Owners of small gardens want the lawn kept short without walking behind a machine, storing fuel or hearing an engine. They need a robotic lawn mower that works alone inside a buried boundary wire, goes back to its dock to charge, and can be left out in rain and hosed clean. Children, pets and stones turn up on lawns. It must notice a bump or a lift, stop at once when told to, and keep its cutter out of reach. One person carries it, changes its cutting edges and sets the cutting height by hand.

It is a middle-priced product. The maker assembles in-house and has a toolroom, moulding, machining and sheet-metal work. Its suppliers cover castings, forgings, rubber, springs, electronics, motors and standard parts.

| Need | Target or limit |
|---|---|
| Yearly volume | 30,000 |
| Lawn | 600 m², slopes to 35%, passages down to 0.8 m |
| Length × width × height | at most 620 × 430 × 270 mm |
| Mass with battery | at most 8.5 kg |
| Cutting width | at least 180 mm |
| Cutting height | from 25 mm or lower to 50 mm or higher, in steps of at most 6 mm |
| Cutter speed | 2,500 rpm |
| Battery supply | 18 V nominal, 30 W mean draw |
| Run per charge | 1.5 h |
| Recharge | within 3 h |
| Dock (existing) | 21 V, 1.1 A, through two sprung contacts 20 mm apart, 125 mm above the lawn |
| Water | IPX5 |
| Safety | IEC 60335-2-107 |

The designer's answer:

**What the lawn asks**

I start with the slope. A 35% slope is 19.3°. At the 8.5 kg limit, with rolling drag on grass taken as a tenth of the weight, the pull is 83 × (0.33 + 0.1 × 0.94) = 35 N.

Next comes area. At 0.33 m/s and a 200 mm cut the mower sweeps 0.33 × 0.2 × 3,600 = 238 m²/h, or about 355 m² in a run of 1.5 h. That run uses 2.5 Ah, which the dock puts back in 2.5 Ah / 1.1 A = 2.3 h, so three cycles fit in about 11 hours and sweep the lawn 1.8 times. That leaves room for an irregular path, so I take 200 mm over the permitted 180.

The energy follows directly: 30 W for 1.5 h is 45 Wh. Five 18650 cells of 2.5 Ah in series would give just that, with no reserve for ageing. I take cells of 3.0 Ah: 5 × 3.6 V × 3.0 Ah = 54 Wh at 18 V.

**Three wheels, two of them driven**

Four driven wheels would scrub the turf in every turn and need two more gearmotors. Two front casters of the size I want would each sweep a circle of about 150 mm, which fills the nose, and four wheels rock on uneven ground. I choose two driven rear wheels and one caster. The mower steers by wheel speed alone, and all three wheels always touch.

The wheels are 208 mm over the lugs, with two staggered rows of 24 in soft TPE moulded over a PP core. At 104 mm radius the slope needs 35 × 0.104 / 2 = 1.8 N m per wheel. A 36 mm brushless motor with an inline 169:1 planetary gearbox gives 3 N m rated and 4.5 peak at 30 rpm. Each unit is 96 mm long, so two fit end to end in one tube across the chassis.

The wheel's middle overhangs the shaft's shoulder by 22.5 mm. With half the mower's weight on one wheel, the flatted 10 mm stub sees 42 × 22.5 / 87 = 11 MPa. The flat is harder on its partner: 4.5 N m presses it to about 100 MPa at the edge, far beyond PP. A sintered stainless hub takes the flat and passes the torque on through a 22 mm hexagon at under 10 MPa.

The caster hangs on a single bent 5/16 inch stainless rod. With half the mower's weight on it, the 36 mm offset gives 42 × 36 / 49 = 31 MPa, under a sixth of the 205 MPa or so at which annealed 304 yields, so a fork isn't needed.

**A cutter that rises while the nose stays put**

A fixed steel bar of 180 × 30 × 2 mm at 2,500 rpm carries about 8 J into a stone. A pivoting blade of 36 × 18 × 0.6 mm weighs 2.5 g, carries 0.6 J and folds away. Three of them swing on a moulded disc, each pulling outward with 0.0025 × 262² × 0.0815 = 14 N. They are stamped, hardened and ground, and one screw releases each.

For cutting height I could raise the whole chassis on its wheels, but the dock's contacts stay at 125 mm. So only the deck moves. On a vertical slide as long as the 62 mm motor cup, a stone lifting the guard by its edge, 126 mm off centre, meets friction of 2 × 0.3 × 126 / 62 = 1.2 times the lifting force. It would jam. Two equal 80 mm links keep the deck level instead. They swing 14.5° each way for ±20 mm and shift the deck only 2.5 mm fore and aft.

A finger on the motor cup rests on a helical acetal cam under the height knob. Nine positions 35° apart give 5 mm steps from 20 to 60 mm. The finger only rests there, so a stone can push the deck up from any lower setting towards the highest.

The motor drives the disc directly. At the highest cut its cup's shoulder lies at 158 mm. The well's roof at 182 mm leaves 24 mm for the folded bellows that carries the motor lead, and the knob still fits below the shell's top at 230 mm.

**Knowing that something was touched**

Switches in a bumper would need leads through the sealed wall. I hang the whole shell on four ball-ended spring posts instead. It floats 5 mm fore and aft and about 3 mm sideways, where ears on the chassis stop it short of the wheels. The two front posts hang from sprung plungers that rise 5 mm. Magnets in the shell pass 3 mm above the closed chassis roof, and Hall sensors read them through it.

The stop button has two Hall switches. Either one, or a lift, clears a latch. The motors brake, the bridges lose their enable a second later, and only the start key sets the latch again.

**Keeping the hose out**

The chassis is a PP-GF30 tub and a PC-ABS cover with twelve screws. Its silicone gasket is squeezed from 3.2 to 2.5 mm. Each drive flange has an O-ring and a lip seal, the cam tower an O-ring, and the blade shaft a lip seal. The bellows' neck snaps into the well's roof. The battery sits in a bay that meets the outside only at its underside, behind a hatch whose 4 mm foam is squeezed to 2.8 mm. A membrane vent evens out the pressure.

**Making 30,000 a year**

At this volume moulds pay for every housing piece. I use ASA for most of what the sun reaches, PP-GF30 for the tub, nose plate, hatch, guard and handle, and PA6-GF30 for the drive flanges, blade-motor housing, links and disc. Most pieces open in one straight pull; slides are kept for the drive seats, pin holes, charging port, cam groove and post heads. The shell's catch holes are drilled after moulding. Small metal pieces are stamped, headed, bent, coiled or sintered, and the aluminium disc hub is turned.

Gearmotors, blade motor, bearings, seals, cells, connectors and standard screws are bought. Outside the battery case, every lead meets its board with a keyed plug. The charging and wire sensor leads run along the chassis walls in forks, and the blade lead arches over the well to take up the deck's 40 mm. The ribbon to the console is folded so the cover can be lifted.

Assembly builds up the tub: contacts, deck linkage, cam, blade motor and guard, drive units, caster, boards, then the cover. Posts and shell follow, then handle, battery, disc and wheels. In service, blades, wheels and battery all come off without parting the chassis halves.

**Check against the brief**

- Volume: the processes suit 30,000 a year, but press and assembly hours aren't shown and have to be worked out.
- Size: met, at about 553 × 382 × 241 mm, with the width taken over the rear bumper tips.
- Mass: met as drawn, 7.3 kg. The wheel brakes, sprung lift sensing and straps still to come must stay within the 1.2 kg left.
- Cutting width and height: met, 199 mm over the blade tips, and 20 to 60 mm in 5 mm steps.
- Cutter speed: met, 2,500 rpm.
- Supply: 18 V met; the 30 W mean draw is to be tested in real grass.
- Run per charge: met on paper. 54 Wh / 30 W is 1.8 h with new cells, and it stays above 1.5 h until they have lost a sixth of their capacity. This is to be tested.
- Recharge: 3.0 Ah / 1.1 A = 2.7 h at full current, which leaves only 0.3 h for the tapering end. The controller ends the charge after 3 h at the latest, as a 1.5 h run needs only 2.5 Ah; what the cells hold by then is to be tested.
- Dock: met. The contacts are 20 mm apart and hang from 138 down to 114 mm.
- Passage: met for size. In a half turn about the rear axle the nose sweeps 404 mm to one side and the tail corners 223 mm to the other, 627 mm together, so it must start a little off the middle. Guidance in so narrow a strip is to be tested.
- Slope: torque met, 1.8 of 3 N m a wheel. A turn that leaves one wheel to pull alone needs 3.6 N m, which only the 4.5 N m peak covers. Grip on wet grass is to be tested. Standing still on the slope with the motors off is missed, for want of wheel brakes.
- 600 m²: sweep rate met; even coverage is to be tested.
- Boundary wire and return to the dock: a wire sensor board is fitted; turning at the wire and finding the dock are to be tested.
- Noticing a bump: not shown yet. The push that shifts the shell far enough for the Hall sensors has to be measured from every side.
- Noticing a lift: missed at the tail, where it comes too late.
- Carrying: missed as long as a jerk on the shell's edge can drop the mower.
- IPX5: to be tested.
- IEC 60335-2-107: missed as long as a lift at the tail is noticed too late. Stopping time and reach to the blades are to be tested.
- Cost: not costed. Moulds, bought parts and assembly time must be priced before release to show that it can sell in the middle range.

Some weak spots remain; the first three must go before release. The wheels have no brake, so shorted windings and gear friction must hold the mower on a slope. Once the bridges lose their enable only friction is left, so each wheel motor needs a spring-applied brake, whose coil must fit within the 30 W. If one wheel has to hold alone, with no help from drag, that takes 83 × 0.33 × 0.104 / 169 = 0.017 N m at the motor. The brake's room and wires have to be worked out: only 28 mm lie between each motor and the middle, where its lead bends, and the motor's plug has no free pin. Only the front posts sense lift. When the mower is raised by its tail handle, I rely on the shell's nose, 48 mm up, meeting the lawn. That comes too late, and so would a tilt sensor, which must let the 19.3° slope pass: by then the guard's rear edge, 300 mm behind the caster, has risen 300 × 0.33 = 99 mm. The handle and the rear posts must also give on springs, and clear the latch before the blades can be reached. How far they give, and how a sensor reads the handle through the sealed floor, has to be worked out. When the mower is lifted by its shell, the chassis stands through its posts on the shell's four feet, and each foot is held by two snap barbs that reach only 0.8 mm into their holes. Lifted by one edge, the mower puts most of its 72 N on two feet, or up to 18 N on a barb. I estimate that this bends the barbs' arms back by about as much unless friction holds them, and a jerk can drop the mower, so slack straps must tie shell to chassis and bear it all. Their anchors have to be worked out: they must be within reach once the shell is on, and leave its float and lift free. The model lacks the wheel brakes, the sprung lift sensing at the handle and rear posts, and the straps. The blade motor sits in a sealed plastic cup, so its temperature needs a long test. The battery case is welded, so a tired pack is replaced whole.

design.py (build123d, millimetres) builds the pieces and their assembly, and ends with product, the parts list, where each made piece names the folder of its shop programs. Its other words: bodies: what moves as one, the first standing still; joins: how the copies of a body hold; joints: a tree, each at 0 in the pose drawn; stops: copies that meet at the end of a range; loops: pins that close a linkage; couples: gears, screws, belts and cables; followers: pushed along until they touch; rolls: how it runs on the floor; springs: their two ends; cables: drawn only; order: each copy with the way it comes from, and how far; show: about six seconds of the product at work; along: threaded on before the wire is fixed; yearly: how many are made in a year; spec: the ratings, loads, sizes and flows of such a product; drives: what moves each axis; unit: two parts of one bought reducer or screw. Part 1 of 4:

FILE: design.py
"""Robotic lawn mower for 600 m2: two driven wheels, a caster, a floating deck with three pivoting blades, a floating shell.

The nose points to -y, the rear axle lies over y = 0. Housings are built about the point on the lawn under that axle.
Outlines are lists of corners (x, y, radius); those of symmetric pieces give the +x half, from nose to tail.
"""

import math
from functools import cache
from itertools import accumulate

from build123d import *


SIDES = (1, -1)
DRAFT = 1.0
RIB_DRAFT, SEAT_DRAFT, SHUT_DRAFT = 0.5, 0.6, 4  # the last for edges along which a mould's halves shut on each other
ROOT_R, TIGHT_R = 0.8, 0.6  # at the roots of ribs and bosses, and in narrow pockets; corners between walls have half the wall
LEAD_IN = 0.5
SEAL_PRESS = 0.08  # a shaft seal's seat is so much under size; its rubber case comes 0.2 over
CRUSH_RIBS, CRUSH, CRUSH_R, SEAT_PLAY = 8, 0.15, 1, 0.1  # ribs that stand so far into each bearing, in a bore that clears it

# Thread-forming screws: diameter, length, pilot hole, clearance hole, boss
SCREW_D, SCREW_L, PILOT, CLEAR, BOSS = 4.2, 16, 3.3, 4.8, 8.6
SMALL_D, SMALL_L, SMALL_PILOT, SMALL_CLEAR, SMALL_BOSS = 2.9, 9.5, 2.3, 3.3, 6.2

# Drive wheels
AXLE_Z = 104
WHEEL_X, WHEEL_W = 147, 43  # inner face, width
TREAD_R, RIM_R, LUGS, LUG_T = 96, 91.5, 24, 3.6
WHEEL_FACE, WHEEL_FLOOR, WHEEL_WALL = 41, 13, 3  # from the inner face
WHEEL_POCKETS, RECESS_R = 6, 27
CAP_R, CAP_LEGS, CAP_LEG_R, CAP_LEG_W, CAP_TAPER = 31, 3, 22, 10.4, 3
WHEEL_TURN = (2.7, 0)

# Wheel drives
GEAR_X, GEAR_D, GEAR_L, GEAR_RATIO, GEAR_PCD = 124, 37, 42, 169, 31
WHEEL_MOTOR_D, WHEEL_MOTOR_L = 36, 54
SHAFT_D, STUB_D, STUB_FLAT, NUT_D, HUB_X, HUB_AF = 12, 10, 4.1, 8, 146, 22
SHAFT_PLAY = 0.025  # the shaft is ground f7, and slides through its 6801 bearing by hand
FLANGE_W, FLANGE_SKIRT, FLANGE_T, FLANGE_SCREW = 60, 15, 3, 22
FLANGE_CORNERS = [(i * FLANGE_SCREW, j * FLANGE_SCREW) for i in SIDES for j in SIDES]
TUBE_R, TUBE_BORE_R, TROUGH_X = 22.5, 19.5, 104
SEAT_PAD, PAD_IN = 56, 101.4  # width and inner face of the pad that carries the side wall on down behind each seat

# Chassis
SEAM_Z, SEAM_HEAD_Z, FLOOR_Z, NOSE_Z, STEP_Y, WALL = 152, 157, 100, 138, -214, 3
CHASSIS = [(32, -354, 8), (48, -330, 12), (74, -318, 16), (88, -288, 40), (94, -78, 40), (106, -52, 20), (106, 44, 20), (92, 64, 20), (92, 116, 18)]
RIM_OUT, RIM_H = 5.5, 6
NOSE_GUSSET = [(66, -331), (97, -311), (97, -296), (70, -300)]
GROOVE_MID, GROOVE_W, GROOVE_DEPTH, TONGUE = 1.1, 3.6, 3.5, 1
SEAM_SCREWS = [(60, -337, 120), (98.5, -250, 180), (101, -150, 180), (113, -63, 155), (112, 53, 215), (62, 125, 270)]  # x, y, way to the wall
WELL = [(44, -236, 10), (44, -64, 24)]
WELL_TOP, LEAD_HOLE, BELLOWS_HOLE = 182, 20, 26  # the way for the blade motor's plug, and the hole that the bellows' neck snaps into
LEAD_X, LEAD_Z, LEAD_FORKS = 84, 121, (-135, -90)  # the nose's leads run along both walls, through two forks
BAY = [(-50, 25.5, 5), (52, 25.5, 5), (52, 91.5, 5), (-50, 91.5, 5)]
HATCH_GASKET = (*([(x + out * math.copysign(1, x), y + out * math.copysign(1, y - 50), r + out) for x, y, r in BAY] for out in (2.4, -2.2)), 4)
BAY_RIM, BAY_TOP, BAY_SKIRT = 85.3, 129.6, 2.6
BAY_LEAD = (8, 18, 2, (46.5, 72))  # passes the battery's plug
COVER_WALL, COVER_Z, DECK_Z, CONSOLE_Z = 3, 170, 198, 218  # the three tiers of the upper chassis
DECK_TIER = [(58, -250, 22), (58, 92, 16)]
CONSOLE = [(53, -116, 12), (53, 86, 11)]

# Nose plate and caster
PLATE = [(30, -357, 3), (36, -329, 2), (49, -329, 3), (62, -344, 5), (71, -328, 4), (68, -308, 4), (80, -298, 10), (89, -254, 20), (90, -216, 0)]
PLATE_Z, PLATE_WALL, BLOCK_Z, LIP_Z = 128, 2.5, 108, 92
RAMP_Y, LIP_Y, PLATE_SLITS = (-254, -230), -223.8, [(61.5, -244.6), (-61.5, -244.6)]
BLOCK = [(32.5, -358, 3), (38, -316, 3)]
PLATE_SCREWS = [(23, -343.5, BLOCK_Z), (72.5, -267, PLATE_Z)]
SPOT_DEPTH = 3.5
CASTER_Y, CASTER_R, CASTER_W, CASTER_SIDE, CASTER_SEAM = -278, 45, 57, 25, 15
STEM_Y, ROD_BEND, CRANK_X, CRANK_Y, CRANK_Z = -304, 10, 36, -289.5, 99
ROD_D = 25.4 * 5 / 16  # a slip fit in 608 bearings
STEM_BEARINGS = (110, 126)
CONTACT_X, CONTACT_Y, CONTACT_W, CONTACT_T, CONTACT_DROP = 10, -340, 12, 0.8, 24
CONTACT_GROOVE = 1.2  # depth for the O-ring behind each contact
SLEEVE_D, SLEEVE_HEAD = 6, (9, 1)  # a brass sleeve through the floor, so that each contact's screw clamps metal alone
CONTACTS = [(s * CONTACT_X, CONTACT_Y) for s in SIDES]

# Cutting deck, at a cut of 40 mm
CUT_Z, CUT_RANGE, CUT_STEPS = 40, 40, 9
DISC_Y, DISC_R, DISC_TURN = -108, 82.5, 12.6
DISC_RIM_Z, DISC_TOP_Z, DISC_CONE = 6, 14, (28.5, 60)  # undersides over the blades; radii of the cone
BLADES, BLADE_R, BLADE_L, BLADE_W, BLADE_T, BLADE_EYE, BLADE_BEVEL = 3, 74, 36, 18, 0.6, 10.5, 15
BLADE_HOLE, SHOULDER_D, SHOULDER_H, SEAT_Z = 5.7, 5.5, 1, 1
HUB_PCD, HUB_TURN, HUB_PILOT = 27, -28, 16
SET_TURN, SET_Z, SET_L, SPINDLE_FLAT = HUB_TURN + 60, 4, 6, 3.3  # the hub's M4 set screw, and the notch that it bears in
GUARD_Y, GUARD_R, GUARD_FRONT, GUARD_RIM_Z, GUARD_Z, GUARD_T = -104, 126, -219, 34, 60, 2.5
GUARD_STATIONS = [(GUARD_Y, 0), (-189, 0), (GUARD_FRONT, 5)]  # y, and the floor's rise there
GUARD_HOLES = [(-30.5, -198.5), (36.5, -196)]
HAT_Z, CUP_SCREW_R, MOTOR_PCD = 70, 37, 38
MOTOR_Z, MOTOR_D, MOTOR_L, SPINDLE_D = 76, 52, 54, 8
CUP_R, CUP_FLANGE_R, CUP_TOP, SPIGOT_R = 30.5, 42, 138, 25
PIVOT_Y, PIVOT_Z, LINK_L, LINK_R = -226, (103, 131), 80, 6
ARM_X, HUB_IN, HUB_OUT, PIN_D, PIN_BORE, PIN_GRIP = (22.8, 31), 11, 47.6, 6, 6.2, 62.4
PIN_SEAT = 5.92  # the pins are pressed into brackets and cup, and turn only in the links' eyes
LINK_SLACK = [s * (PIN_BORE - PIN_D) / 2 for s in (-1, 1)]  # the deck's weight pushes the lower link and pulls the upper one through each eye's play
BRACKET_X, BRACKET_W = 60.5, 25
BRACKET_SCREWS = [(6.5, -21), (-6.5, -21)]
FINGER_Z, FINGER_R, FINGER_TIP = 116, 1.8, -171.5
CAM_Y, CAM_Z, CAM_R, CAM_WALL, STEP_ANGLE = -187, 88, 21, 3.4, 35
JOURNAL_Z, JOURNAL_R, KNOB_KEY_D, KNOB_KEY_FLAT, KNOB_KEY_H = 168, 7, 11.6, 4.4, 16
KNOB_R, KNOB_H, KNOB_GAP, DETENT_R, DETENT_Z, BALL_D, NOTCH = 30, 26, 3, 24, 188.5, 6, 1
TOWER_D, TOWER_TOP, CAM_RING_Z, CAM_RING_CORD, COLLAR_BORE = 20, 192, 187.4, 3, 24.7  # the cam's bearing, the shoulder for the O-ring round it
CAM_GROOVE, CAM_CLIP_Z = (12, 1.4), TOWER_TOP + 0.4  # for an E-clip DIN 6799 12, which keeps cam and deck up while the knob is off
REAR_PIVOT_Y = PIVOT_Y + LINK_L
FRONT_EYES, REAR_EYES = ([(y + slack, z) for slack, z in zip(LINK_SLACK, PIVOT_Z)] for y in (PIVOT_Y, REAR_PIVOT_Y))
REAR_PINS = [(REAR_PIVOT_Y + 2 * slack, z) for slack, z in zip(LINK_SLACK, PIVOT_Z)]  # set off by that play, so that the deck hangs level
KNOB_SWING = STEP_ANGLE * (CUT_STEPS - 1) / 2
CAM_LEAD = CUT_RANGE * 180 / KNOB_SWING
LINK_SWING = math.degrees(math.asin(CUT_RANGE / 2 / LINK_L))

# Battery hatch and handle
HATCH = [(70, 18, 6), (105, 32, 4), (107, 84, 4), (62, 96, 12)]
HATCH_Z, HATCH_T = 80, 2.5
HATCH_PANEL = [(-59, 20.5, 16), (75, 20.5, 18), (75, 75, 20), (56, 92, 14), (-59, 92, 16)]
HATCH_SCREWS = [(-64, 26), (82.5, 30), (-63, 89), (63, 89)]
FINS = [(11.5, 48, 89), (34.5, 45, 88), (57.5, 43, 87), (80.5, 39, 84), (102, 39, 82)]  # x, front, rear
FIN_H, FIN_BLEND, PANEL_T = 24, 1.6, 1.2
HATCH_WEEPS = [(106, 45, 0), (106, 72, 0), (88, 25, -68), (84, 90, 75)]  # x, y and way of the notches that drain the hatch's rim
HANDLE_Z, HANDLE_W, HANDLE_PAD_Z = 70, 9, FLOOR_Z - 12
HANDLE = [(89, 104), (76, 125), (57, 138.5)]  # middle line of the bar
HANDLE_SCREWS = [(72, 74.5), (85, 74.5)]

# Shell: each row of the hood is x, y at the rim, x, y at the flat top, and the height of its shoulder
SKIRT_Z, LEDGE_Z, TAIL_Z, TOP_Z, SHELL_WALL = 48, 79, 96, 230, 3.2
HOOD = [(0, -404, 0, -248, 185), (40, -398, 19, -247, 186), (82, -379, 38, -244, 192), (126, -350, 56, -237, 200), (157, -320, 68, -226, 206),
        (166, -285, 75, -211, 210), (167, -235, 78, -188, 214), (166, -185, 78, -160, 218), (163, -150, 78, -135, 222), (153, -122, 78, -112, 225),
        (143, -92, 78, -88, 228), (140, -50, 78, -50, 228), (140, 0, 78, 0, 228), (141, 50, 78, 40, 228), (143, 90, 77, 68, 228),
        (143, 119, 73, 85, 228), (133, 134, 65, 95, 226), (106, 144, 52, 100, 224), (55, 150, 28, 102, 222), (0, 151, 0, 102, 222)]
SKIRT = [(58, -382, 0), (111, -374, 50), (176, -320, 45), (184.5, -129, 3)]
ARCH = [(-127, 30, 0), (-122, 95, 40), (-100, 150, 30), (-50, 160, 60), (52, 160, 24), (72, 135, 20), (76, TAIL_Z, 0), (260, TAIL_Z, 0), (260, 30, 0)]  # y, z
WING = [(100, 110, 0), (185.5, 110, 1), (177, 130, 8), (127, 139, 60), (100, 141, 0)]
WING_TIP = [(182, 110.3, 0), (191, 110.3, 2), (190, 117, 2), (181.5, 118, 0)]
WING_RIBS = [((185, 109), (172, 133)), ((177, 109), (161, 135)), ((168, 109), (148, 137)), ((161, 109), (130, 131))]
PORT_W, PORT_Z = 96, (95, 143)
LENS = [(22, -390.5, 50), (46.5, -379, 3), (46.5, -364, 0)]
LENS_Z, LENS_TOP, LENS_SCREW = 135, PORT_Z[1] - 0.4, (24, -368.5)
LAMP, LAMP_Y, LAMP_LEDS, LAMP_PITCH = (60, 7, 4), -375.6, 6, 11
LAMP_LEAD, GROMMET_AT, GROMMET_HOLE = 2.2, (30, -315), 8
CONSOLE_OPENING, KNOB_OPENING = [(57, -108, 12), (57, 89, 14)], [(38, -226, 22), (38, -154, 14), (18, -154, 4), (17, -130, 12)]  # the latter runs on under the lid's lip, for a finger
PANEL_LID, KNOB_LID = (64, -118, 108), (46, -236, 86)  # half width, y of the hinge, reach
LID_R, LID_LIFT, LID_OPEN, LUG_W, LUG_R, LID_STOP = 4.3, 4.5, 100, 4.4, 3.8, 5
LID_Z = TOP_Z + LID_LIFT
LID_MAGNET_D, LID_MAGNET_H, LID_MAGNET_GAP = 6, 2, 0.3  # a pair holds each lid shut
GATE_Y, GATE_Z = PANEL_LID[1] - 6.6, LID_Z + LUG_R  # a short rib between the lids, where the shell is fed

# Shell mounts: x, y and turn of each foot; the rear pair first
MOUNTS = [(121, 102, 0), (-121, 102, 180), (121, -282, -7), (-121, -282, 187)]
FOOT_Z, FOOT_T, LEG_HALF, LEG_T, LEG_IN = 100, 3, 21.8, 2.2, 17
BARB_Z, CATCH_D, CATCH_DEPTH = 14, 6, 52  # over the foot
BALL_Z, POST_BALL_D, POST_Z, POST_R, STUD_R, POST_WIRE = 109, 8, (119, 141), 7, 4.5, 1.6
FOOT_CUP_R, FOOT_CUP_WALL, FOOT_CUP_H, FOOT_BEAD = 6.4, 2.2, 10, 0.2  # the cup for the socket, and the bead in its mouth
SOCKET_R, SOCKET_THROAT_R, POST_NECK_R = 6.6, 2.9, 2.1  # over the socket's shoulder, in its throat, and the ball's neck that swings there
FRONT_EAR, REAR_EAR = 10.5, 12  # from a post to its ear's tip; the rear tips stop the shell short of the wheels
POST_GRIP = 0.3  # a spring's end coils are wound so much smaller than the studs
GUIDE_Z, FLOAT, LIFT = (148.3, 162), 5, 5
POST_FENCE_R = 27  # the curved wall inboard of each front post
POST_SWING = math.degrees(math.asin(FLOAT / (sum(POST_Z) / 2 - BALL_Z)))

# Battery, boards and controls
CELL_D, CELL_L, CELL_PITCH, CELL_BUTTON, PACK_X, PACK_Y = 18.4, 65, 19.6, 1.2, -6, 58.5
PACK_CASE, CASE_WALL, HOLDER_D = (86, 64.6, 3), 1.6, 21.4
PACK_Z = BAY_RIM + CASE_WALL + HOLDER_D / 2
CELL_RISE = CELL_PITCH * math.sin(math.radians(60))
CELLS = [((k - 2) * CELL_PITCH / 2, k % 2 * CELL_RISE) for k in range(5)]
CELL_GAPS = [((k - 1) * CELL_PITCH / 2, (1 + k % 2) * CELL_RISE / 3) for k in range(3)]  # where leads pass between the cells
HOLDER_X, HOLDER_H, STRIP_W, STRIP_T, PAD = 21, 10, 7, 0.2, (8, 20, 4)
PAD_X, BEAD_D, BEAD_L, BEADS_X = 34, 3, 6, (8, -6)  # two thermistors lie between the upper cells
BEAD_Z = CELL_RISE + math.sqrt(((CELL_D + BEAD_D) / 2 + 0.05) ** 2 - (CELL_PITCH / 2) ** 2)
BOARD_T = 1.6
MAIN_BOARD, MAIN_AT, MAIN_HOLES = (168, 114), (0, 3, 136), [(76, -49), (-76, -49), (76, 49), (-76, 49)]
WIRE_BOARD, WIRE_AT, WIRE_HOLES = (124, 26), (0, -277, 150), [(30, 0), (-30, 0)]
KEY_BOARD, KEY_AT, KEY_HOLES = (92, 170), (0, -23, 205.9), [(41, -26), (-41, -26), (41, 20), (-41, 20), (0, -80), (0, 80)]
HALL_BOARD, HALL_Z, HALL_HOLES = (20, 34), 159, [(0, 12.5), (0, -12.5)]
HALLS = [(73, -205), (-73, -205), (73, 82), (-73, 82)]
BMS_BOARD, BMS_X, BMS_HOLES, BMS_PEG = (58, 36), 37, [(24, 11.5), (-24, 11.5)], (CELL_PITCH / 2, -5.6)
# connectors: length, width, the socket's height, and the height with the plug in it
CONNECTORS = {"Motor": (15.7, 7.4, 9.9, 17.6), "Battery": (14.9, 5.8, 7, 9.8), "Charge": (7.4, 5.8, 7, 9.8), "Ribbon": (20.3, 8.9, 9, 13.5),
              "Sensor": (9.9, 4.5, 6, 8), "Hall": (7.9, 4.5, 6, 8), "Rain": (5.9, 4.5, 6, 8), "Lamp": (5.9, 4.5, 6, 8)}
# their places on the boards: x, y, and the turn of the row of pins
MAIN_PLUGS = {"left": (50, -47, 0), "blade": (0, -47, 0), "right": (-50, -47, 0), "battery": (48, 49, 0), "charge": (76, -15, -90), "wire": (-76, -8, 90), "keypad": (-12, 47, 0)}
KEY_PLUGS = {"ribbon": (-12, 46, 0), "rain": (20, 76, 0), "lamp": (GROMMET_AT[0], -79, 0), "hall 1": (38, -12, 90), "hall 2": (-38, -12, 90), "hall 3": (38, 50, 90), "hall 4": (-38, 50, 90)}
HALL_PLUG, WIRE_PLUG, BMS_PLUG = (0, -5, 0), (0, 7, 0), (22, -2, 90)
GAP_PADS = [(x, y - CELL_RISE / 2) for x, y in CELL_GAPS]
BMS_PADS = [GAP_PADS[0], (-25, 3), GAP_PADS[1], (13, 3), GAP_PADS[2], (15, 12)]  # for the leads from the cells, from minus to plus
BEAD_PADS, BEAD_PAD_PITCH = [(2.6, 15.4), (9.8, 15.4)], 3.6
DISPLAY_Y, DISPLAY, WINDOW = -76, (70, 40, 7), (76, 44, 1.5)
KEYS = [(x, -34) for x in (32, 0, -16, -32)] + [(x, -18) for x in (32, 16, 0, -16, -32)]
KEY_W, KEY_L = 13, 11
STOP_Y, STOP_W, STOP_L, STOP_H, STOP_TRAVEL, STOP_SPRING_X, BEZEL_SCREW_X = 42, 60, 36, 15, 6, 19, 41
STOP_MAGNET_Z = 1.3  # 6 mT at the Hall switches when up, 17 mT when pressed
RAIN_AT, RAIN_PIN = (7, 76), (3, 14, 7, 1.5)  # shank and head
VENT_AT = (0, -300)
MAGNET_D, MAGNET_H, MAGNET_Z = 10, 3, 173


def tan(degrees):
    return math.tan(math.radians(degrees))


def polar(r, degrees):
    return r * math.cos(math.radians(degrees)), r * math.sin(math.radians(degrees))


HUB_HOLES = [polar(HUB_PCD / 2, 360 / BLADES * k + HUB_TURN) for k in range(BLADES)]


def both(half):
    """The whole of a symmetric outline."""
    return [*half, *((-c[0], *c[1:]) for c in reversed(half) if c[0])]


def pairs(places):
    """Each place, and its mirror image."""
    return [(s * p[0], *p[1:]) for p in places for s in SIDES]


def oblong(w, l, r=0, at=(0, 0)):
    return [(at[0] + i * w / 2, at[1] + j * l / 2, r) for i, j in ((-1, -1), (1, -1), (1, 1), (-1, 1))]


def outline(corners, z=0, inset=0):
    """A sketch at height z: straight sides and round corners, drawn inset inside the corners given."""
    points = [Vector(c[0], c[1], z) for c in corners]
    ring = list(zip(points[-1:] + points, points, points[1:] + points[:1]))
    hand = math.copysign(1, sum(p.cross(q).Z for _, p, q in ring))
    turns = []
    for (before, p, after), corner in zip(ring, corners):
        a, b = (p - before).normalized(), (after - p).normalized()
        na, nb = Vector(-a.Y, a.X) * hand, Vector(-b.Y, b.X) * hand
        bend = math.atan2(a.cross(b).Z, a.dot(b)) * hand
        p = p + (na + nb) * (inset / (1 + na.dot(nb)))
        r = max(corner[2] - inset * math.copysign(1, bend), 0.3) if corner[2:] and corner[2] else 0
        leg = r * math.tan(abs(bend) / 2)
        turns.append((p - a * leg, p + (b - a).normalized() * r * (1 / math.cos(bend / 2) - 1), p + b * leg) if r else (p,))
    edges = []
    for turn, following in zip(turns, turns[1:] + turns[:1]):
        if len(turn) == 3:
            edges.append(Edge.make_three_point_arc(*turn))
        if (following[0] - turn[-1]).length > 1e-5:
            edges.append(Edge.make_line(turn[-1], following[0]))
    return Face(Wire(edges))


def drafted(corners, z0, z1, draft=DRAFT, inset=0):
    """The two sketches of a wall that narrows by its draft from z0 to z1."""
    return [outline(corners, z0, inset), outline(corners, z1, inset + abs(z1 - z0) * tan(draft))]


def prism(corners, z0, z1, draft=DRAFT, inset=0):
    return Solid.make_loft([f.outer_wire() for f in drafted(corners, z0, z1, draft, inset)], ruled=True)


def front_view(corners, y=0):
    """A sketch of corners (x, z, radius): the half section of a round piece."""
    return Plane.XZ.offset(-y) * outline(corners)


def side_view(corners, x=0):
    """A sketch of corners (y, z, radius)."""
    return Plane.YZ.offset(x) * outline(corners)


def across(corners, half):
    """A side view drawn out to both sides."""
    return Solid.extrude(side_view(corners, -half), (2 * half, 0, 0))


def ahead_of(y, z):
    """All that lies ahead of an open rear end. The end passes through y at height z, and leans back for the mould's shut-off."""
    return across([(y - 200, z - 60), (y - 60 * tan(SHUT_DRAFT), z - 60), (y + 60 * tan(SHUT_DRAFT), z + 60), (y - 200, z + 60)], 200)


def peg(d, z0, z1, at=(0, 0), draft=RIB_DRAFT):
    """A boss or a core pin: d across at z0, narrowing to z1."""
    base, h = Plane((at[0], at[1], z0), x_dir=(1, 0, 0), z_dir=(0, 0, z1 - z0)), abs(z1 - z0)
    return Solid.make_cone(d / 2, d / 2 - h * tan(draft), h, base) if draft else Solid.make_cylinder(d / 2, h, base)


def bore(d, z0, z1, at=(0, 0)):
    return peg(d, z0, z1, at, 0)


def lead_in(d, z, way, at=(0, 0)):
    """The chamfer at the mouth of a bore that runs up (1) or down (-1) from z."""
    return peg(d + 2 * LEAD_IN, z, z + way * 2 * LEAD_IN, at, 45)


def ring(outer, inner, z0, z1, at=(0, 0), draft=RIB_DRAFT):
    """A round wall that thins from z0 to z1."""
    return peg(outer, z0, z1, at, draft) - peg(inner, z0, z1, at, -draft)


def bearing_seat(d, floor, mouth):
    """The core of a moulded seat: crush ribs grip the bearing, and the floor takes its thrust."""
    ribs = [peg(2 * CRUSH_R, floor, mouth, polar(d / 2 - CRUSH + CRUSH_R, 360 / CRUSH_RIBS * (k + 0.5))) for k in range(CRUSH_RIBS)]
    return peg(d + SEAT_PLAY, floor, mouth, draft=-SEAT_DRAFT) - ribs


def rib(a, b, z0, z1, t, draft=RIB_DRAFT):
    """A straight wall from a to b, t thick at z0."""
    way = Vector(b[0] - a[0], b[1] - a[1])
    return Pos((a[0] + b[0]) / 2, (a[1] + b[1]) / 2) * Rot(0, 0, math.degrees(math.atan2(way.Y, way.X))) * prism(oblong(way.length, t), z0, z1, draft)


def along_x(solid, side=1, y=0, z=0):
    """Lays what was drawn along z along +x or -x."""
    return Pos(0, y, z) * Rot(0, side * 90, 0) * solid


def spoke(corners, t, draft=RIB_DRAFT):
    """A rib in the XZ plane through corners (x, z): t thick at the first corner's height, thinner away from it."""
    sides = [Wire.make_polygon([(x, s * (t / 2 - abs(z - corners[0][1]) * tan(draft)), z) for x, z in corners]) for s in SIDES]
    return Solid.make_loft(sides, ruled=True)


def level(part, z):
    """The edges that lie at height z."""
    return [e for e in part.edges() if abs(e.bounding_box().min.Z - z) < 1e-3 and e.bounding_box().size.Z < 1e-3]


def inside_corners(part, *heights, way=1):
    """The sharp inside edges of a piece (outside, with way -1): all, or those that lie at these heights."""
    sides, found = {}, []
    for face in part.faces():
        for edge in face.edges():
            sides.setdefault(edge, []).append((face, edge))
    for edge in [e for z in heights for e in level(part, z)] if heights else sides:
        if len(sides[edge]) == 2:
            (face, run), (other, _) = sides[edge]
            if face.normal_at(run @ 0.5).cross(other.normal_at(run @ 0.5)).dot(run % 0.5) * way < -0.5:
                found.append(edge)
    return found


def domed(solid, z, r):
    """A boss or a core with its end at height z rounded."""
    return solid.fillet(r, level(solid, z))


def at_mount(mount):
    return Pos(*mount[:2]) * Rot(0, 0, mount[2])


# Shell

def bezier(points, t):
    return points[0] if len(points) == 1 else bezier([a + (b - a) * t for a, b in zip(points, points[1:])], t)


@cache
def hood(inset=0):
    """The smooth body of the shell, lofted through rings from the rim to the flat top; with an inset, the room in it."""
    lines = []
    for x0, y0, x1, y1, knee in HOOD + [(-a, b, -c, d, k) for a, b, c, d, k in HOOD[-2:0:-1]]:
        rim, way, low = Vector(x0, y0), Vector(x1 - x0, y1 - y0), TOP_Z - 2 - knee
        steps = [(0, SKIRT_Z), (2.8 / way.length, 0.6 * knee + 4), (0.085, knee), (0.25 + low / 220, TOP_Z - 2 - low / 5), (1, TOP_Z)]
        lines.append([rim + way * s + Vector(0, 0, z) for s, z in steps])
    runs = [0, *accumulate((a[3] - b[3]).length for a, b in zip(lines, lines[1:] + lines[:1]))]
    rings, count = [], 10
    for k in range(count + 1):
        points = [bezier(line, k / count) for line in lines]
        rises = [bezier([b - a for a, b in zip(line, line[1:])], k / count) for line in lines]
        rounds = [(p - a).normalized() + (b - p).normalized() for a, p, b in zip(points[-1:] + points, points, points[1:] + points[:1])]
        points = [p - along.cross(rise).normalized() * inset for p, along, rise in zip(points, rounds, rises)]
        if k in (0, count):
            points = [Vector(p.X, p.Y, TOP_Z - inset if k else SKIRT_Z - inset / 2) for p in points]
        rings.append(Wire([Edge.make_spline(points, periodic=True, parameters=runs)]))
    return Solid.make_loft(rings)


def skirt(inset=0):
    """The bumper band on both sides of the nose; with an inset, the room under its ledge."""
    with BuildPart() as band:
        levels = [(SKIRT_Z - inset / 2, 0), (LEDGE_Z - 5 - inset / 2, 1.5), (LEDGE_Z - inset, 4.5)]
        if inset:
            loft([outline(both([(*SKIRT[0][:2], 20), *SKIRT[1:-1], (*SKIRT[-1][:2], 2 + inset + lean)]), z, inset + lean) for z, lean in levels], ruled=True)
            fillet([e for z, _ in levels[1:] for e in level(band.part, z)], inset / 2)
        else:
            loft([outline(both(SKIRT), z, lean) for z, lean in levels], ruled=True)
    return band.part


def wing(inset=0):
    """The bumper behind a wheel; with an inset, the room in it."""
    slope = [(90, 80), (200, 80), (200, 116 - inset), (90, 150 - inset)]
    plan = [(x, y, max(r, 5) if r and inset else r) for x, y, r in WING]
    body = prism(plan, TAIL_Z - 2 - inset, 152, 2, inset) & Solid.extrude(front_view(slope, 90), (0, 80, 0))
    return body if inset else body + prism(WING_TIP, TAIL_Z - 2, TAIL_Z + 3)


def arches():
    """What is cut from the hood: the arches between the wheels, and the gap for a hand at the tail."""
    hand = Solid.extrude(front_view([(-76, 90), (76, 90), (71, 114, 8), (-71, 114, 8)], 131), (0, 100, 0))
    return across(ARCH, 260) + hand


def port():
    """The opening for the dock's charging tongue."""
    low, high = PORT_Z
    corners = both([(PORT_W / 2, low, 4), (PORT_W / 2, high, 1.5)])
    return Plane.XZ * prism(corners, 372, 450, -DRAFT)


def leg(rear):
    """The U-shaped wall that a mount's foot clips into; at the tail the hood itself closes it."""
    out = 30 if rear else 18.8
    wall = prism([(-LEG_IN, -LEG_HALF - LEG_T), (out, -LEG_HALF - LEG_T, 11), (out, LEG_HALF + LEG_T, 11), (-LEG_IN, LEG_HALF + LEG_T)], TAIL_Z, TOP_Z, -RIB_DRAFT * 0.9)
    room = prism([(-40, -LEG_HALF), (out - LEG_T, -LEG_HALF, 8.8), (out - LEG_T, LEG_HALF, 8.8), (-40, LEG_HALF)], TAIL_Z - 1, TOP_Z + 1, RIB_DRAFT * 0.9)
    notch = prism(oblong(14.8, 60), TAIL_Z - 1, FOOT_Z + FOOT_T, 2)
    return wall - room - notch


def catch_holes():
    """Where the hole for a foot's two barbs starts, and its way through both walls of the leg; drilled for want of lifters"""
    return [Plane((at_mount(m) * Pos(0, s * (LEG_HALF + 3), FOOT_Z + BARB_Z)).position, z_dir=polar(-s, 90 + m[2])) for m in MOUNTS for s in [-math.copysign(1, m[0] * m[1])]]


def lid_lugs(half, y):
    """The two hinge lugs of a lid, and beside each a buttress that stops it when open"""
    side, x = [(y - 5, TOP_Z - 1), (y + 5, TOP_Z - 1), (y + 3.6, LID_Z + LUG_R, 3.8), (y - 3.6, LID_Z + LUG_R, 3.8)], half + 0.3 + LUG_W / 2
    lugs = [(across(side, half + 10) & rib((s * x, y - 9), (s * x, y + 9), TOP_Z - 1, LID_Z + 5, LUG_W)) - along_x(bore(2.96, 0, half + 10), s, y, LID_Z) for s in SIDES]
    face, root, top = y - LID_STOP, TOP_Z - 2.5, LID_Z + LUG_R
    buttress = across([(face, root), (face - 0.1, top), (face - 3, top), (face - 13, root)], half)
    return [*lugs, *[buttress & rib((s * (half - 2), y), (s * (half - 2), y - 20), root, top + 1, 2.4) for s in SIDES]]


def lid_magnet_at(half, y, reach):
    return half - 9, y + reach - 24


def moulded_shell():
    skin, openings, lens_screws = hood(SHELL_WALL / 2), (CONSOLE_OPENING, KNOB_OPENING), pairs([LENS_SCREW])
    with BuildPart() as shell:
        add([hood(), skirt(), wing(), wing().mirror(Plane.YZ)])
        add([hood(SHELL_WALL), skirt(SHELL_WALL)], mode=Mode.SUBTRACT)
        # hollow, ribbed wings
        waist = Solid.extrude((skin & Face.make_rect(900, 900, Plane.XY.offset(TAIL_Z - 2.5))).face(), (0.4, 0.4, 70)).moved(Pos(0, 0, -3))
        pockets = wing(SHELL_WALL).cut(*[rib(a, b, 150, TAIL_Z - 6, 2.6) for a, b in WING_RIBS]).solids()
        hollow = Part([p.fillet(TIGHT_R, [e for e in inside_corners(p, way=-1) if e.center().Z > TAIL_Z]) for p in pockets]) - waist - Solid.make_box(128.5, 200, 200)
        add([hollow, hollow.mirror(Plane.YZ)], mode=Mode.SUBTRACT)
        add(arches(), mode=Mode.SUBTRACT)
        # frame of the charging port, legs, and bosses for lens and magnets, all hanging from the hood
        frame = prism(both([(51.6, -412), (51.6, -357)]), PORT_Z[0] - 3, TOP_Z, -RIB_DRAFT) - prism(both([(48.8, -389.5, 20), (49.6, -340)]), PORT_Z[0] - 4, TOP_Z + 1, RIB_DRAFT)
        legs = [at_mount(m) * leg(k < 2) for k, m in enumerate(MOUNTS)]
        bosses = [*[peg(SMALL_BOSS, LENS_Z + 2, TOP_Z, p, -RIB_DRAFT) - peg(SMALL_PILOT, LENS_Z + 2, LENS_Z + 24, p, 0.25) for p in lens_screws],
                  *[peg(MAGNET_D + 3.4, MAGNET_Z, TOP_Z, p, -RIB_DRAFT) for p in HALLS]]
        # collars round the openings over console and knob
        collars = [prism(both(opening), TOP_Z - 1, TOP_Z - 7, DRAFT, -2.2) for opening in openings]
        fillet(inside_corners(shell.part, LEDGE_Z) + [e for e in inside_corners(shell.part) if e.length > 30 and e.center().Z > TAIL_Z + 35], 1)  # roots of ledges and wings
        bare = inside_corners(shell.part)
        add([*[feature & skin for feature in (frame, *legs, *bosses)], *collars])
        fillet([e for e in inside_corners(shell.part) if e not in bare], 0.5)  # more would sink where the legs meet the hood at a slant
        core_top = TOP_Z - SHELL_WALL - 0.3
        add([core for p in HALLS for core in (bore(MAGNET_D + 0.1, MAGNET_Z, MAGNET_Z + MAGNET_H, p), domed(peg(MAGNET_D - 1.4, MAGNET_Z, core_top, p, SEAT_DRAFT), core_top, ROOT_R))], mode=Mode.SUBTRACT)
        add([*lid_lugs(*PANEL_LID[:2]), *lid_lugs(*KNOB_LID[:2]), rib((-7, GATE_Y), (7, GATE_Y), TOP_Z - 1, GATE_Z, 2.4)])
        add([port(), *[prism(both(opening), TOP_Z - 8, TOP_Z + 1, -DRAFT) for opening in openings]], mode=Mode.SUBTRACT)
        # in each opening, a seat for the magnet that holds the lid
        for opening, at in zip(openings, (lid_magnet_at(*PANEL_LID), lid_magnet_at(*KNOB_LID))):
            add(peg(10, TOP_Z - 7, TOP_Z, at, DRAFT) & prism(both(opening), TOP_Z - 8, TOP_Z + 1, 0, -1))
            add([bore(LID_MAGNET_D + 0.1, TOP_Z + 1, TOP_Z - LID_MAGNET_H, at), peg(4.4, TOP_Z - 8, TOP_Z - 4, at, DRAFT)], mode=Mode.SUBTRACT)
    return shell.part


def make_shell():
    with BuildPart() as shell:
        add(moulded_shell())
        add([Solid.make_cylinder(CATCH_D / 2, CATCH_DEPTH, start) for start in catch_holes()], mode=Mode.SUBTRACT)
    return shell.part


def lid(half, reach):
    """A crowned lid about its hinge line"""
    def body(inset):
        crown = [(-LID_R + inset, -LID_LIFT - inset), (reach - inset, -LID_LIFT - inset), (reach - 1 - inset, LID_R - 1 - inset, 4.5 - inset), (reach / 2, LID_R + 2.5 - inset, 300),
                 (12, LID_R - inset, 60), (-LID_R + inset, LID_R - inset, LID_R - inset)]
        return across(crown, half + 1) & prism(both([(half, -10), (half, reach + 0.5, 18)]), -LID_LIFT - inset, 12, 2, inset)
    with BuildPart() as cover:
        add(body(0))
        add(body(2.2), mode=Mode.SUBTRACT)
        add(across([(-6, -6), (LID_R, -6), (LID_R, -LID_LIFT), (0, -LID_LIFT), (0, 0), (-6, 0)], half + 1), mode=Mode.SUBTRACT)
        add([along_x(bore(2 * LID_R - 0.4, half - 8, half - 0.05), s) for s in SIDES])  # knuckles
        add([prism(oblong(7, LID_R - 0.2, 0, (s * (half - 4.5), LID_R / 2 - 0.1)), 0, LID_R - 1, 0) for s in SIDES])
        add([along_x(bore(3.2, half - 9, half + 1), s) for s in SIDES], mode=Mode.SUBTRACT)
        add(prism(oblong(30, 7, 1, (0, reach + 2)), -LID_LIFT + 3, -LID_LIFT + 5))  # finger lip
        add(prism(oblong(30, 1.8, 0, (0, reach - 0.8)), -LID_LIFT + 3, -LID_LIFT))
        at, face = lid_magnet_at(half, 0, reach), LID_MAGNET_GAP - LID_LIFT
        add(peg(9.2, LID_R - 1, face, at, DRAFT))
        fillet([e for e in inside_corners(cover.part) if e.length > 25 and e.center().Z > 2], ROOT_R)
        add([bore(LID_MAGNET_D + 0.1, face, face + LID_MAGNET_H, at), peg(5, face, LID_R - 2, at, DRAFT)], mode=Mode.SUBTRACT)
    return cover.part


def make_panel_lid():
    return lid(PANEL_LID[0], PANEL_LID[2])


def make_knob_lid():
    return lid(KNOB_LID[0], KNOB_LID[2])


def lens_body(inset=0):
    """The lens' outside; with an inset, the room in it, open to the rear."""
    x, rear, _ = LENS[2]
    return prism(both(LENS[:2] + [(x, rear + 10)]), LENS_TOP + inset / 5, LENS_Z + inset, DRAFT, inset) & ahead_of(rear, LENS_TOP)


def make_nose_lens():
    with BuildPart() as lens:
        add(lens_body())
        add(lens_body(2), mode=Mode.SUBTRACT)
        fillet(inside_corners(lens.part), ROOT_R)
        add([rib((x, -389.5 + x * x / 170), (x, -383 + x * x / 170), LENS_Z + 1, PORT_Z[1] - 1, 1.4) for x in (-33, -11, 0, 11, 33)])
        add([bore(SMALL_CLEAR, LENS_Z - 1, LENS_Z + 3, p) for p in pairs([LENS_SCREW])], mode=Mode.SUBTRACT)
    return lens.part


def make_nose_lamp():
    """A potted bar of amber LEDs that face forward; its back is self-adhesive."""
    w, l, h = LAMP
    with BuildPart() as lamp:
        extrude(outline(oblong(w, l, 1)), h)
        with BuildSketch(Plane.XZ.offset(l / 2)):
            with Locations((0, h / 2)), GridLocations(LAMP_PITCH, 0, LAMP_LEDS, 1):
                Circle(1.4)
        extrude(amount=0.8, taper=20)
    return lamp.part


# Shell mounts: foot, rubber socket, ball head, bending spring in its boot, and in front a sprung plunger

def make_mount_foot():
    with BuildPart() as foot:
        half = LEG_HALF - 0.25
        loft(drafted([(-LEG_IN, -half, 1), (16, -half, 9), (16, half, 9), (-LEG_IN, half, 1), (-LEG_IN, 8, 6), (-LEG_IN - 2.5, 0, 10), (-LEG_IN, -8, 6)], 0, FOOT_T), ruled=True)
        for s in SIDES:
            add([prism(oblong(2.4, 5, 0, (i * 5.8, s * 21.5)), 0, FOOT_T) for i in SIDES])  # tabs that carry the shell
            add([prism(oblong(1.6, 12, 0.79, (i * 3.8, s * 18)), -1, FOOT_T + 1, 0) for i in SIDES], mode=Mode.SUBTRACT)
            add(prism(oblong(7.6, 3, 0, (0, s * 21.5)), -1, FOOT_T + 1, 0), mode=Mode.SUBTRACT)
            arm = [(18.9, 0), (20.55, 0), (20.8, BARB_Z), (20.7, BARB_Z + 3), (20.2, BARB_Z + 5), (19.3, BARB_Z + 5)]
            add(across([(s * y, z) for y, z in arm], 3.1) & prism(oblong(6.1, 60), 0, BARB_Z + 6, RIB_DRAFT))
            ramp = across([(s * y, BARB_Z + z) for y, z in ((20, -4), (22.45, -4), (22.45, 0), (20.5, 3), (20, 3))], 4)
            add(ramp & Solid.make_cylinder(CATCH_D / 2 - 0.2, 30, Plane((0, 0, BARB_Z), z_dir=(0, s, 0))))  # barb
            add(prism(oblong(5.6, 2.2, 0, (0, s * 19.4)), 1, -3))  # release tongue
        r, rim = FOOT_CUP_R, FOOT_T + FOOT_CUP_H
        bead = [(r, rim - 1), (r - FOOT_BEAD, rim - 0.8), (r - FOOT_BEAD, rim - 0.4), (r + 0.1, rim)]
        revolve(front_view([(r - 0.25, FOOT_T - 1), (r - 0.15, rim - 3), *bead, (r + FOOT_CUP_WALL - 0.1, rim), (r + FOOT_CUP_WALL, FOOT_T - 1)]), Axis.Z)  # cup for the socket
    return foot.part


def make_mount_socket():
    """Rubber of 80 Shore A. The shell hangs on the ball by its throat, which the cup backs; its shoulder lies under the cup's bead"""
    centre, r, throat, rim = BALL_Z - FOOT_Z - FOOT_T, SOCKET_R, SOCKET_THROAT_R, FOOT_CUP_H
    with BuildPart() as socket:
        revolve(front_view([(0, 0), (4.4, 0), (r - 0.35, 2.6), (r - 0.3, rim - 3), (r, rim - 2), (r, rim - 1.1), (r - 0.35, rim - 0.8), (r - 0.35, rim), (r - 1, rim + 0.5),
                            (throat + 0.5, rim + 0.5), (throat, centre + 2.8), (0, centre + 2.8)]), Axis.Z)
        with Locations((0, 0, centre)):
            Sphere(POST_BALL_D / 2 + 0.1, mode=Mode.SUBTRACT)
    return socket.part


def make_post_head():
    """About the ball's centre"""
    seat = POST_Z[0] - BALL_Z
    with BuildPart() as head:
        Sphere(POST_BALL_D / 2)
        revolve(front_view([(0, 0), (POST_NECK_R, 0), (POST_NECK_R, seat - 4), (POST_R, seat - 3), (POST_R, seat), (STUD_R, seat), (STUD_R, seat + 4.2), (STUD_R - 0.6, seat + 5), (0, seat + 5)]), Axis.Z)
        add([peg(5, seat + 5, seat - 1), peg(1.6, seat, -1.5)], mode=Mode.SUBTRACT)
    return head.part


def post_stud():
    """The upper end of a post, about the spring's seat"""
    return front_view([(0, -5), (STUD_R - 0.6, -5), (STUD_R, -4.2), (STUD_R, 0), (POST_R - 0.2, 0), (POST_R, GUIDE_Z[1] - POST_Z[1]), (0, GUIDE_Z[1] - POST_Z[1])])


def make_lift_plunger():
    top = GUIDE_Z[1] - POST_Z[1]
    with BuildPart() as plunger:
        revolve(post_stud(), Axis.Z)
        add(peg(18, top, top + 2))
        add([peg(9.2, top + 2, 2.5), peg(4.4, 3, -3)], mode=Mode.SUBTRACT)
    return plunger.part


# radius in the cuffs and over the folds, cuff's length, length, folds, wall
POST_BOOT = (POST_R - 0.45, 10.8, 3, POST_Z[1] - POST_Z[0] + 5, 3, 1.5)


def folds(cuff_r, fold_r, cuff, length, count, wall):
    """The inner line of a bellows."""
    step = (length - 2 * cuff - 2) / count / 2
    waves = [(fold_r - wall if k % 2 else cuff_r + 0.9, cuff + 1 + k * step) for k in range(2 * count + 1)]
    return [(cuff_r, 0), (cuff_r, cuff), *waves, (cuff_r, length - cuff), (cuff_r, length)]


def make_post_boot():
    """Round the bending spring, from the head's collar to the stud"""
    inside = folds(*POST_BOOT)
    with BuildPart() as sleeve:
        revolve(front_view(inside + [(r + POST_BOOT[-1], z) for r, z in reversed(inside)]), Axis.Z)
    return sleeve.part


def coil(outer, wire, length):
    with BuildPart() as spring:
        with BuildSketch():
            Circle(outer / 2)
            Circle(outer / 2 - wire, mode=Mode.SUBTRACT)
        extrude(amount=length)
    return spring.part


# outer diameter, wire, fitted length
POST_SPRING = (2 * (STUD_R + POST_WIRE) - POST_GRIP, POST_WIRE, POST_Z[1] - POST_Z[0])
LIFT_SPRING = (8, 0.6, GUIDE_Z[1] + 2 + LIFT - POST_Z[1] - 2.5)
DETENT_SPRING = (5.8, 0.7, 8.45)
STOP_SPRING = (8, 0.6, STOP_H + STOP_TRAVEL - 2.4)


def make_post_spring():
    return coil(*POST_SPRING)


def make_lift_spring():
    return coil(*LIFT_SPRING)


def make_detent_spring():
    return coil(*DETENT_SPRING)


def make_stop_spring():
    return coil(*STOP_SPRING)


# Chassis

def nose_room(inset=0):
    """The space under the chassis' raised nose, where caster and hinge brackets hang."""
    return across([(-400, 80), (STEP_Y + inset + 1, 80), (STEP_Y + inset, NOSE_Z + inset, 2 + inset), (-400, NOSE_Z + inset)], 200)


def rim_band(outer, inner, z0, z1, draft=DRAFT):
    """A band round the seam, between two distances outside the chassis wall."""
    past = math.copysign(0.5, z1 - z0)
    return prism(both(CHASSIS), z0, z1, draft, -outer) - prism(both(CHASSIS), z0 - past, z1 + past, -draft, -inner)


def seam_screws():
    return [(s * x, y, way if s > 0 else 180 - way) for x, y, way in SEAM_SCREWS for s in SIDES]


def seam_lug(x, y, way, z0, z1):
    return Pos(x, y) * Rot(0, 0, way) * prism([(-5.2, -5.2, 5), (7.5, -5.2), (7.5, 5.2), (-5.2, 5.2, 5)], z0, z1)


def ear(mount, z0, z1, root, tip=FRONT_EAR):
    """An outrigger for a shell mount; its sides stop the shell's float."""
    return at_mount(mount) * prism([(-root, -16), (2, -16, 6), (tip, -7, 6), (tip, 7, 6), (2, 16, 6), (-root, 16)], z0, z1)


def bracket_screws():
    return [(s * BRACKET_X + x, PIVOT_Y + y) for s in SIDES for x, y in BRACKET_SCREWS]


def board_holes(at, holes):
    return [(at[0] + x, at[1] + y) for x, y in holes]


def wall_x(y):
    """The middle of the tub's long side wall."""
    (x0, y0, _), (x1, y1, _) = CHASSIS[3:5]
    return x0 + (x1 - x0) * (y - y0) / (y1 - y0) - 2


def drive_seat():
    """The tube and four bosses that take a drive unit, drawn along z."""
    start = 103
    with BuildPart() as seat:
        add([peg(2 * TUBE_R - 0.4, start, GEAR_X), *[peg(BOSS, start, GEAR_X, c) for c in FLANGE_CORNERS]])
        add([rib((x * 0.7, y * 0.7), (x * 0.9, y * 0.9), start, GEAR_X - 1, 2.4) for x, y in FLANGE_CORNERS])
        fillet([e for e in inside_corners(seat.part) if e.length > 10], WALL / 2)
    return seat.part


def motor_housing():
    """The trough between the wheels, with the roots by which it hangs from the floor."""
    with BuildPart() as housing:
        add([along_x(bore(2 * TUBE_R, -TROUGH_X, TROUGH_X), 1, 0, AXLE_Z), prism(oblong(2 * TROUGH_X, 2 * TUBE_R + 6), FLOOR_Z, FLOOR_Z + 1, 0)])
        fillet(inside_corners(housing.part, FLOOR_Z), WALL / 2)
    return housing.part


def outrigger(rear):
    """A ribbed ear of the tub, about its mount: with the stud for a rear post, or the guide for a front plunger."""
    under = SEAM_Z - 3.4
    with BuildPart() as arm:
        add(ear((0, 0, 0), SEAM_Z, under, 36, REAR_EAR if rear else FRONT_EAR))
        add([Pos(0, s * 11) * spoke([(-35.6, SEAM_Z - 1), (-4, SEAM_Z - 1), (-4.1, under - 1.2), (-30, NOSE_Z + 1), (-35.4, NOSE_Z + 1)], 2.2) for s in SIDES])
        fillet([e for e in inside_corners(arm.part, under) if e.length > 10], ROOT_R)
        if rear:
            add(Pos(0, 0, POST_Z[1]) * (Solid.revolve(post_stud(), 360, Axis.Z) & bore(20, -6, SEAM_Z - POST_Z[1] - 1)))
        else:
            add([peg(19, SEAM_Z - 1, end) for end in GUIDE_Z])
        fillet([e for e in inside_corners(arm.part, under if rear else SEAM_Z) if e.is_closed], ROOT_R)
    return arm.part


def tub_outside():
    """Walls, rim, the battery bay's skirt, and the motor housing with the seats of the drive units."""
    plan, pad_z = both(CHASSIS), AXLE_Z - SEAT_PAD / 2
    with BuildPart() as tub:
        loft(drafted(plan, SEAM_Z, FLOOR_Z), ruled=True)
        add(nose_room(), mode=Mode.SUBTRACT)
        add([prism(plan, SEAM_Z, SEAM_Z - RIM_H, DRAFT, -RIM_OUT), prism(BAY, FLOOR_Z + 1, BAY_RIM, DRAFT, -BAY_SKIRT)])
        fillet(inside_corners(tub.part, SEAM_Z - RIM_H, FLOOR_Z), WALL / 2)
        add([prism(plan, SEAM_Z, pad_z) & prism(oblong(20, SEAT_PAD, 0, (s * (PAD_IN + 10), 0)), FLOOR_Z + 1, pad_z, RIB_DRAFT) for s in SIDES])
        add([along_x(drive_seat(), s, 0, AXLE_Z) for s in SIDES])
        fillet([e for e in inside_corners(tub.part) if TROUGH_X < abs(e.center().X) < TROUGH_X + 3], ROOT_R)
        add(motor_housing())
        fillet([e for e in inside_corners(tub.part) if PAD_IN < abs(e.center().X) < PAD_IN + 0.5], 1.2)
    return tub.part


def tub_room():
    """The room in the tub, with its step up to the nose"""
    with BuildPart() as room:
        add(prism(both(CHASSIS), SEAM_Z, FLOOR_Z + WALL, DRAFT, WALL) - nose_room(WALL))
        fillet([e for e in inside_corners(room.part, way=-1) if e.center().Z < SEAM_Z - 1], WALL / 2)
    return room.part

def make_lower_chassis():
    inner_floor, inner_nose = FLOOR_Z + WALL, NOSE_Z + WALL
    # blind bosses that take screws from below: x, y, lower end, upper end
    sockets = [(x, y, z + SPOT_DEPTH + PLATE_WALL, inner_nose + (10 if z > BLOCK_Z else 0)) for x, y, z in pairs(PLATE_SCREWS)]
    sockets += [(x, y, NOSE_Z, NOSE_Z + SCREW_L) for x, y in bracket_screws()]
    sockets += [(x, y, HATCH_Z + SPOT_DEPTH + HATCH_T, inner_floor + 1) for x, y in HATCH_SCREWS]
    sockets += [(x, y, FLOOR_Z, FLOOR_Z + SCREW_L) for x, y in pairs(HANDLE_SCREWS)]
    main_holes, wire_holes, seam = board_holes(MAIN_AT, MAIN_HOLES), board_holes(WIRE_AT, WIRE_HOLES), seam_screws()
    stem, cam, spindle = (0, STEM_Y), (0, CAM_Y), (0, DISC_Y)
    def inboard(*heights):
        return [e for e in inside_corners(tub.part, *heights) if abs(e.center().X) < PAD_IN]
    with BuildPart() as tub:
        add(tub_outside())
        # the rim's screw bosses, and the gussets at the nose
        add([*[seam_lug(*screw, SEAM_Z, SEAM_Z - 3) for screw in seam],
             *[peg(BOSS, SEAM_Z - 1, NOSE_Z + 0.3, (x, y)) for x, y, _ in seam],
             *[Pos(x, y) * Rot(0, 0, way) * spoke([(3, SEAM_Z - 1), (13, SEAM_Z - 1), (12.5, NOSE_Z + 1), (3.2, NOSE_Z + 1)], 2.2) for x, y, way in seam],
             *[prism([(s * x, y) for x, y in NOSE_GUSSET], SEAM_Z, SEAM_Z - 2.8) for s in SIDES],
             *[rib((s * 67, -329), (s * 95.5, -310.6), SEAM_Z - 1, NOSE_Z + 2, 2.2) for s in SIDES],
             *[rib((x, y + 3), (x, y + 12), SEAM_Z, NOSE_Z + 2, 2) for x, y, _ in seam[-2:]]])
        # outriggers, and the fence inboard of each front post
        add([*[at_mount(m) * outrigger(k < 2) for k, m in enumerate(MOUNTS)],
             *[at_mount(m) * (ring(2 * POST_FENCE_R, 2 * POST_FENCE_R - 4.4, SEAM_Z - 1, NOSE_Z + 0.5) & prism(oblong(30, 31, 0, (-20, 0)), SEAM_Z - 1, NOSE_Z)) for m in MOUNTS[2:]]])
        # the room inside and the gasket's groove
        groove = rim_band(GROOVE_MID + GROOVE_W / 2, GROOVE_MID - GROOVE_W / 2, SEAM_Z, SEAM_Z - GROOVE_DEPTH)
        add([tub_room(), domed(groove.solid(), SEAM_Z - GROOVE_DEPTH, 0.5)], mode=Mode.SUBTRACT)
        # well for the deck, bay for the battery, dome over the caster's stem
        add([domed(prism(both(WELL), FLOOR_Z + 1, WELL_TOP + WALL, DRAFT, -WALL), WELL_TOP + WALL, 1.5 * WALL) - nose_room(1),
             domed(prism(BAY, FLOOR_Z + 1, BAY_TOP + WALL, DRAFT, -WALL + 0.2), BAY_TOP + WALL, WALL + 0.5), domed(peg(26, NOSE_Z + 1, NOSE_Z + 8, stem, 5), NOSE_Z + 8, WALL)])
        fillet(inboard(inner_floor, inner_nose), WALL / 2)
        add([domed(prism(both(WELL), FLOOR_Z - 1, WELL_TOP), WELL_TOP, WALL / 2), domed(prism(BAY, BAY_RIM - 1, BAY_TOP), BAY_TOP, WALL / 2),
             domed(peg(20.4, NOSE_Z - 1, NOSE_Z + 5, stem, 5), NOSE_Z + 5, WALL / 2)], mode=Mode.SUBTRACT)
        # bores for the drives
        add([along_x(bore(2 * TUBE_BORE_R, -PAD_IN, PAD_IN), 1, 0, AXLE_Z),
             *[along_x(core, s, 0, AXLE_Z) for s in SIDES for core in (peg(2 * TUBE_BORE_R - 0.6, GEAR_X, 101), lead_in(2 * TUBE_BORE_R - 0.6, GEAR_X, -1))],
             *[along_x(peg(PILOT, GEAR_X, 106.5, corner, 0.25), s, 0, AXLE_Z) for s in SIDES for corner in FLANGE_CORNERS]], mode=Mode.SUBTRACT)
        # stops for the pack's end, bearing of the height cam, shoulder for its O-ring
        pack_stop = PACK_X + PACK_CASE[0] / 2 + 1.5
        fittings = [*[rib((pack_stop, PACK_Y + s * 27), (pack_stop, PACK_Y + s * 34), BAY_TOP + 1, BAY_RIM + 4, 2.2) for s in SIDES],
                    *[peg(TOWER_D, WELL_TOP + 1, end, cam) for end in (JOURNAL_Z + 0.3, TOWER_TOP)], peg(COLLAR_BORE - 0.5, WELL_TOP + 1, CAM_RING_Z, cam)]
        ribs = [*[rib((s * 45.5, y), (s * wall_x(y), y), FLOOR_Z + 1, FLOOR_Z + 16, 2.2) for s in SIDES for y in (-180, *LEAD_FORKS)],
                *[rib((s * a, y), (s * b, y), FLOOR_Z + 1, LEAD_Z + 6, 2.2) for s in SIDES for y in LEAD_FORKS for a, b in ((LEAD_X - 7, LEAD_X - 2), (LEAD_X + 2, wall_x(y)))],
                *[rib((x, -60 if abs(x) > 40 else -63), (x, -21), FLOOR_Z + 1, FLOOR_Z + 13, 2.2) for x in (-56, -18, 18, 56)],
                *[rib((s * 25, 92.5), (s * 25, 113.5), FLOOR_Z + 1, FLOOR_Z + 20, 2.2) for s in SIDES],
                *[rib((s * 17, -300), (s * 83, -296), NOSE_Z + 1, NOSE_Z + 7, 2.2) for s in SIDES]]
        roots = [((x, y), (NOSE_Z if y < STEP_Y else FLOOR_Z) + 1, end) for x, y, *ends in sockets for end in ends]
        bosses = [*[peg(BOSS, floor, end, at) for at, floor, end in roots if not floor - 1 <= end <= floor + 2],
                  *[peg(BOSS, FLOOR_Z + 1, MAIN_AT[2], p) for p in main_holes], *[peg(SMALL_BOSS, NOSE_Z + 1, WIRE_AT[2], p) for p in wire_holes]]
        add(fittings + ribs)
        fillet(inboard(inner_floor, inner_nose, BAY_TOP, WELL_TOP, WELL_TOP + WALL), ROOT_R)
        add(bosses)
        fillet([e for e in inboard(FLOOR_Z, inner_floor, NOSE_Z, inner_nose) if e.is_closed], ROOT_R)
        pilots = [*[peg(PILOT, low - 0.1, high - 2.2, (x, y), 0.25) for x, y, low, high in sockets],
                  *[peg(PILOT + 0.1, MAIN_AT[2], inner_floor, p, 0.25) for p in main_holes], *[peg(SMALL_PILOT, WIRE_AT[2], inner_nose - 0.5, p, 0.25) for p in wire_holes],
                  *[peg(PILOT, SEAM_Z, SEAM_HEAD_Z - SCREW_L - 0.8, (x, y), 0.25) for x, y, _ in seam]]
        bores = [peg(2 * JOURNAL_R + 0.3, JOURNAL_Z, DECK_Z, cam), *[peg(2 * POST_R + 0.4, GUIDE_Z[1], GUIDE_Z[0], (x, y)) for x, y, _ in MOUNTS[2:]],
                 *[core for x, y, _ in MOUNTS[:2] for core in (peg(9, SEAM_Z, POST_Z[1] + 2.5, (x, y)), peg(4.4, POST_Z[1] + 3, POST_Z[1] - 3, (x, y)))]]
        lead_holes = [bore(BELLOWS_HOLE, WELL_TOP - 1, WELL_TOP + 4, spindle), prism(oblong(*BAY_LEAD), BAY_TOP - 1, BAY_TOP + 4),
                      *[cut for p in CONTACTS for cut in (bore(SLEEVE_D, NOSE_Z - 1, inner_nose + 1, p), peg(9.9, NOSE_Z, NOSE_Z + CONTACT_GROOVE, p, DRAFT))]]
        mouths = [lead_in(2 * JOURNAL_R + 0.3, JOURNAL_Z + 0.3, 1, cam), lead_in(BELLOWS_HOLE, WELL_TOP, 1, spindle), *[lead_in(2 * POST_R + 0.4, GUIDE_Z[1], -1, (x, y)) for x, y, _ in MOUNTS[2:]]]
        add(pilots + bores + mouths + lead_holes, mode=Mode.SUBTRACT)
    return tub.part


def make_main_gasket():
    """Lies in the rim's groove, where the upper chassis' tongue squeezes it"""
    floor = SEAM_Z - GROOVE_DEPTH
    with BuildPart() as gasket:
        add(rim_band(GROOVE_MID + 1.15, GROOVE_MID - 1.15, floor, floor + 3.2, 2))
    return gasket.part


def knob_stops():
    return [(x, y + CAM_Y) for x, y in (polar(KNOB_R + 3.2, 90 + s * (KNOB_SWING + 7.8)) for s in SIDES)]


def knob_stop_wall():
    """Backs both stops against a hand's full torque."""
    ends = [(2 * x, 2 * y - CAM_Y) for x, y in knob_stops()]
    return ring(2 * KNOB_R + 8.8, 2 * KNOB_R + 4, DECK_Z - 1, DECK_Z + 6.6, (0, CAM_Y)) & prism([(0, CAM_Y), *ends], DECK_Z - 2, DECK_Z + 8, 0)


def plunger_cap(flange_z, top):
    """A ribbed ear of the upper chassis, about its mount."""
    with BuildPart() as arm:
        add([ear((0, 0, 0), SEAM_Z, flange_z, 40), domed(peg(25.4, SEAM_Z, top), top, COVER_WALL)])
        add([Pos(0, s * 6) * spoke([(-38, SEAM_Z + 1), (-9, SEAM_Z + 1), (-9.2, COVER_Z - 3), (-37.8, COVER_Z - 3)], 2.2) for s in SIDES])
        fillet([e for e in inside_corners(arm.part) if e.length > 10], ROOT_R)
    return arm.part
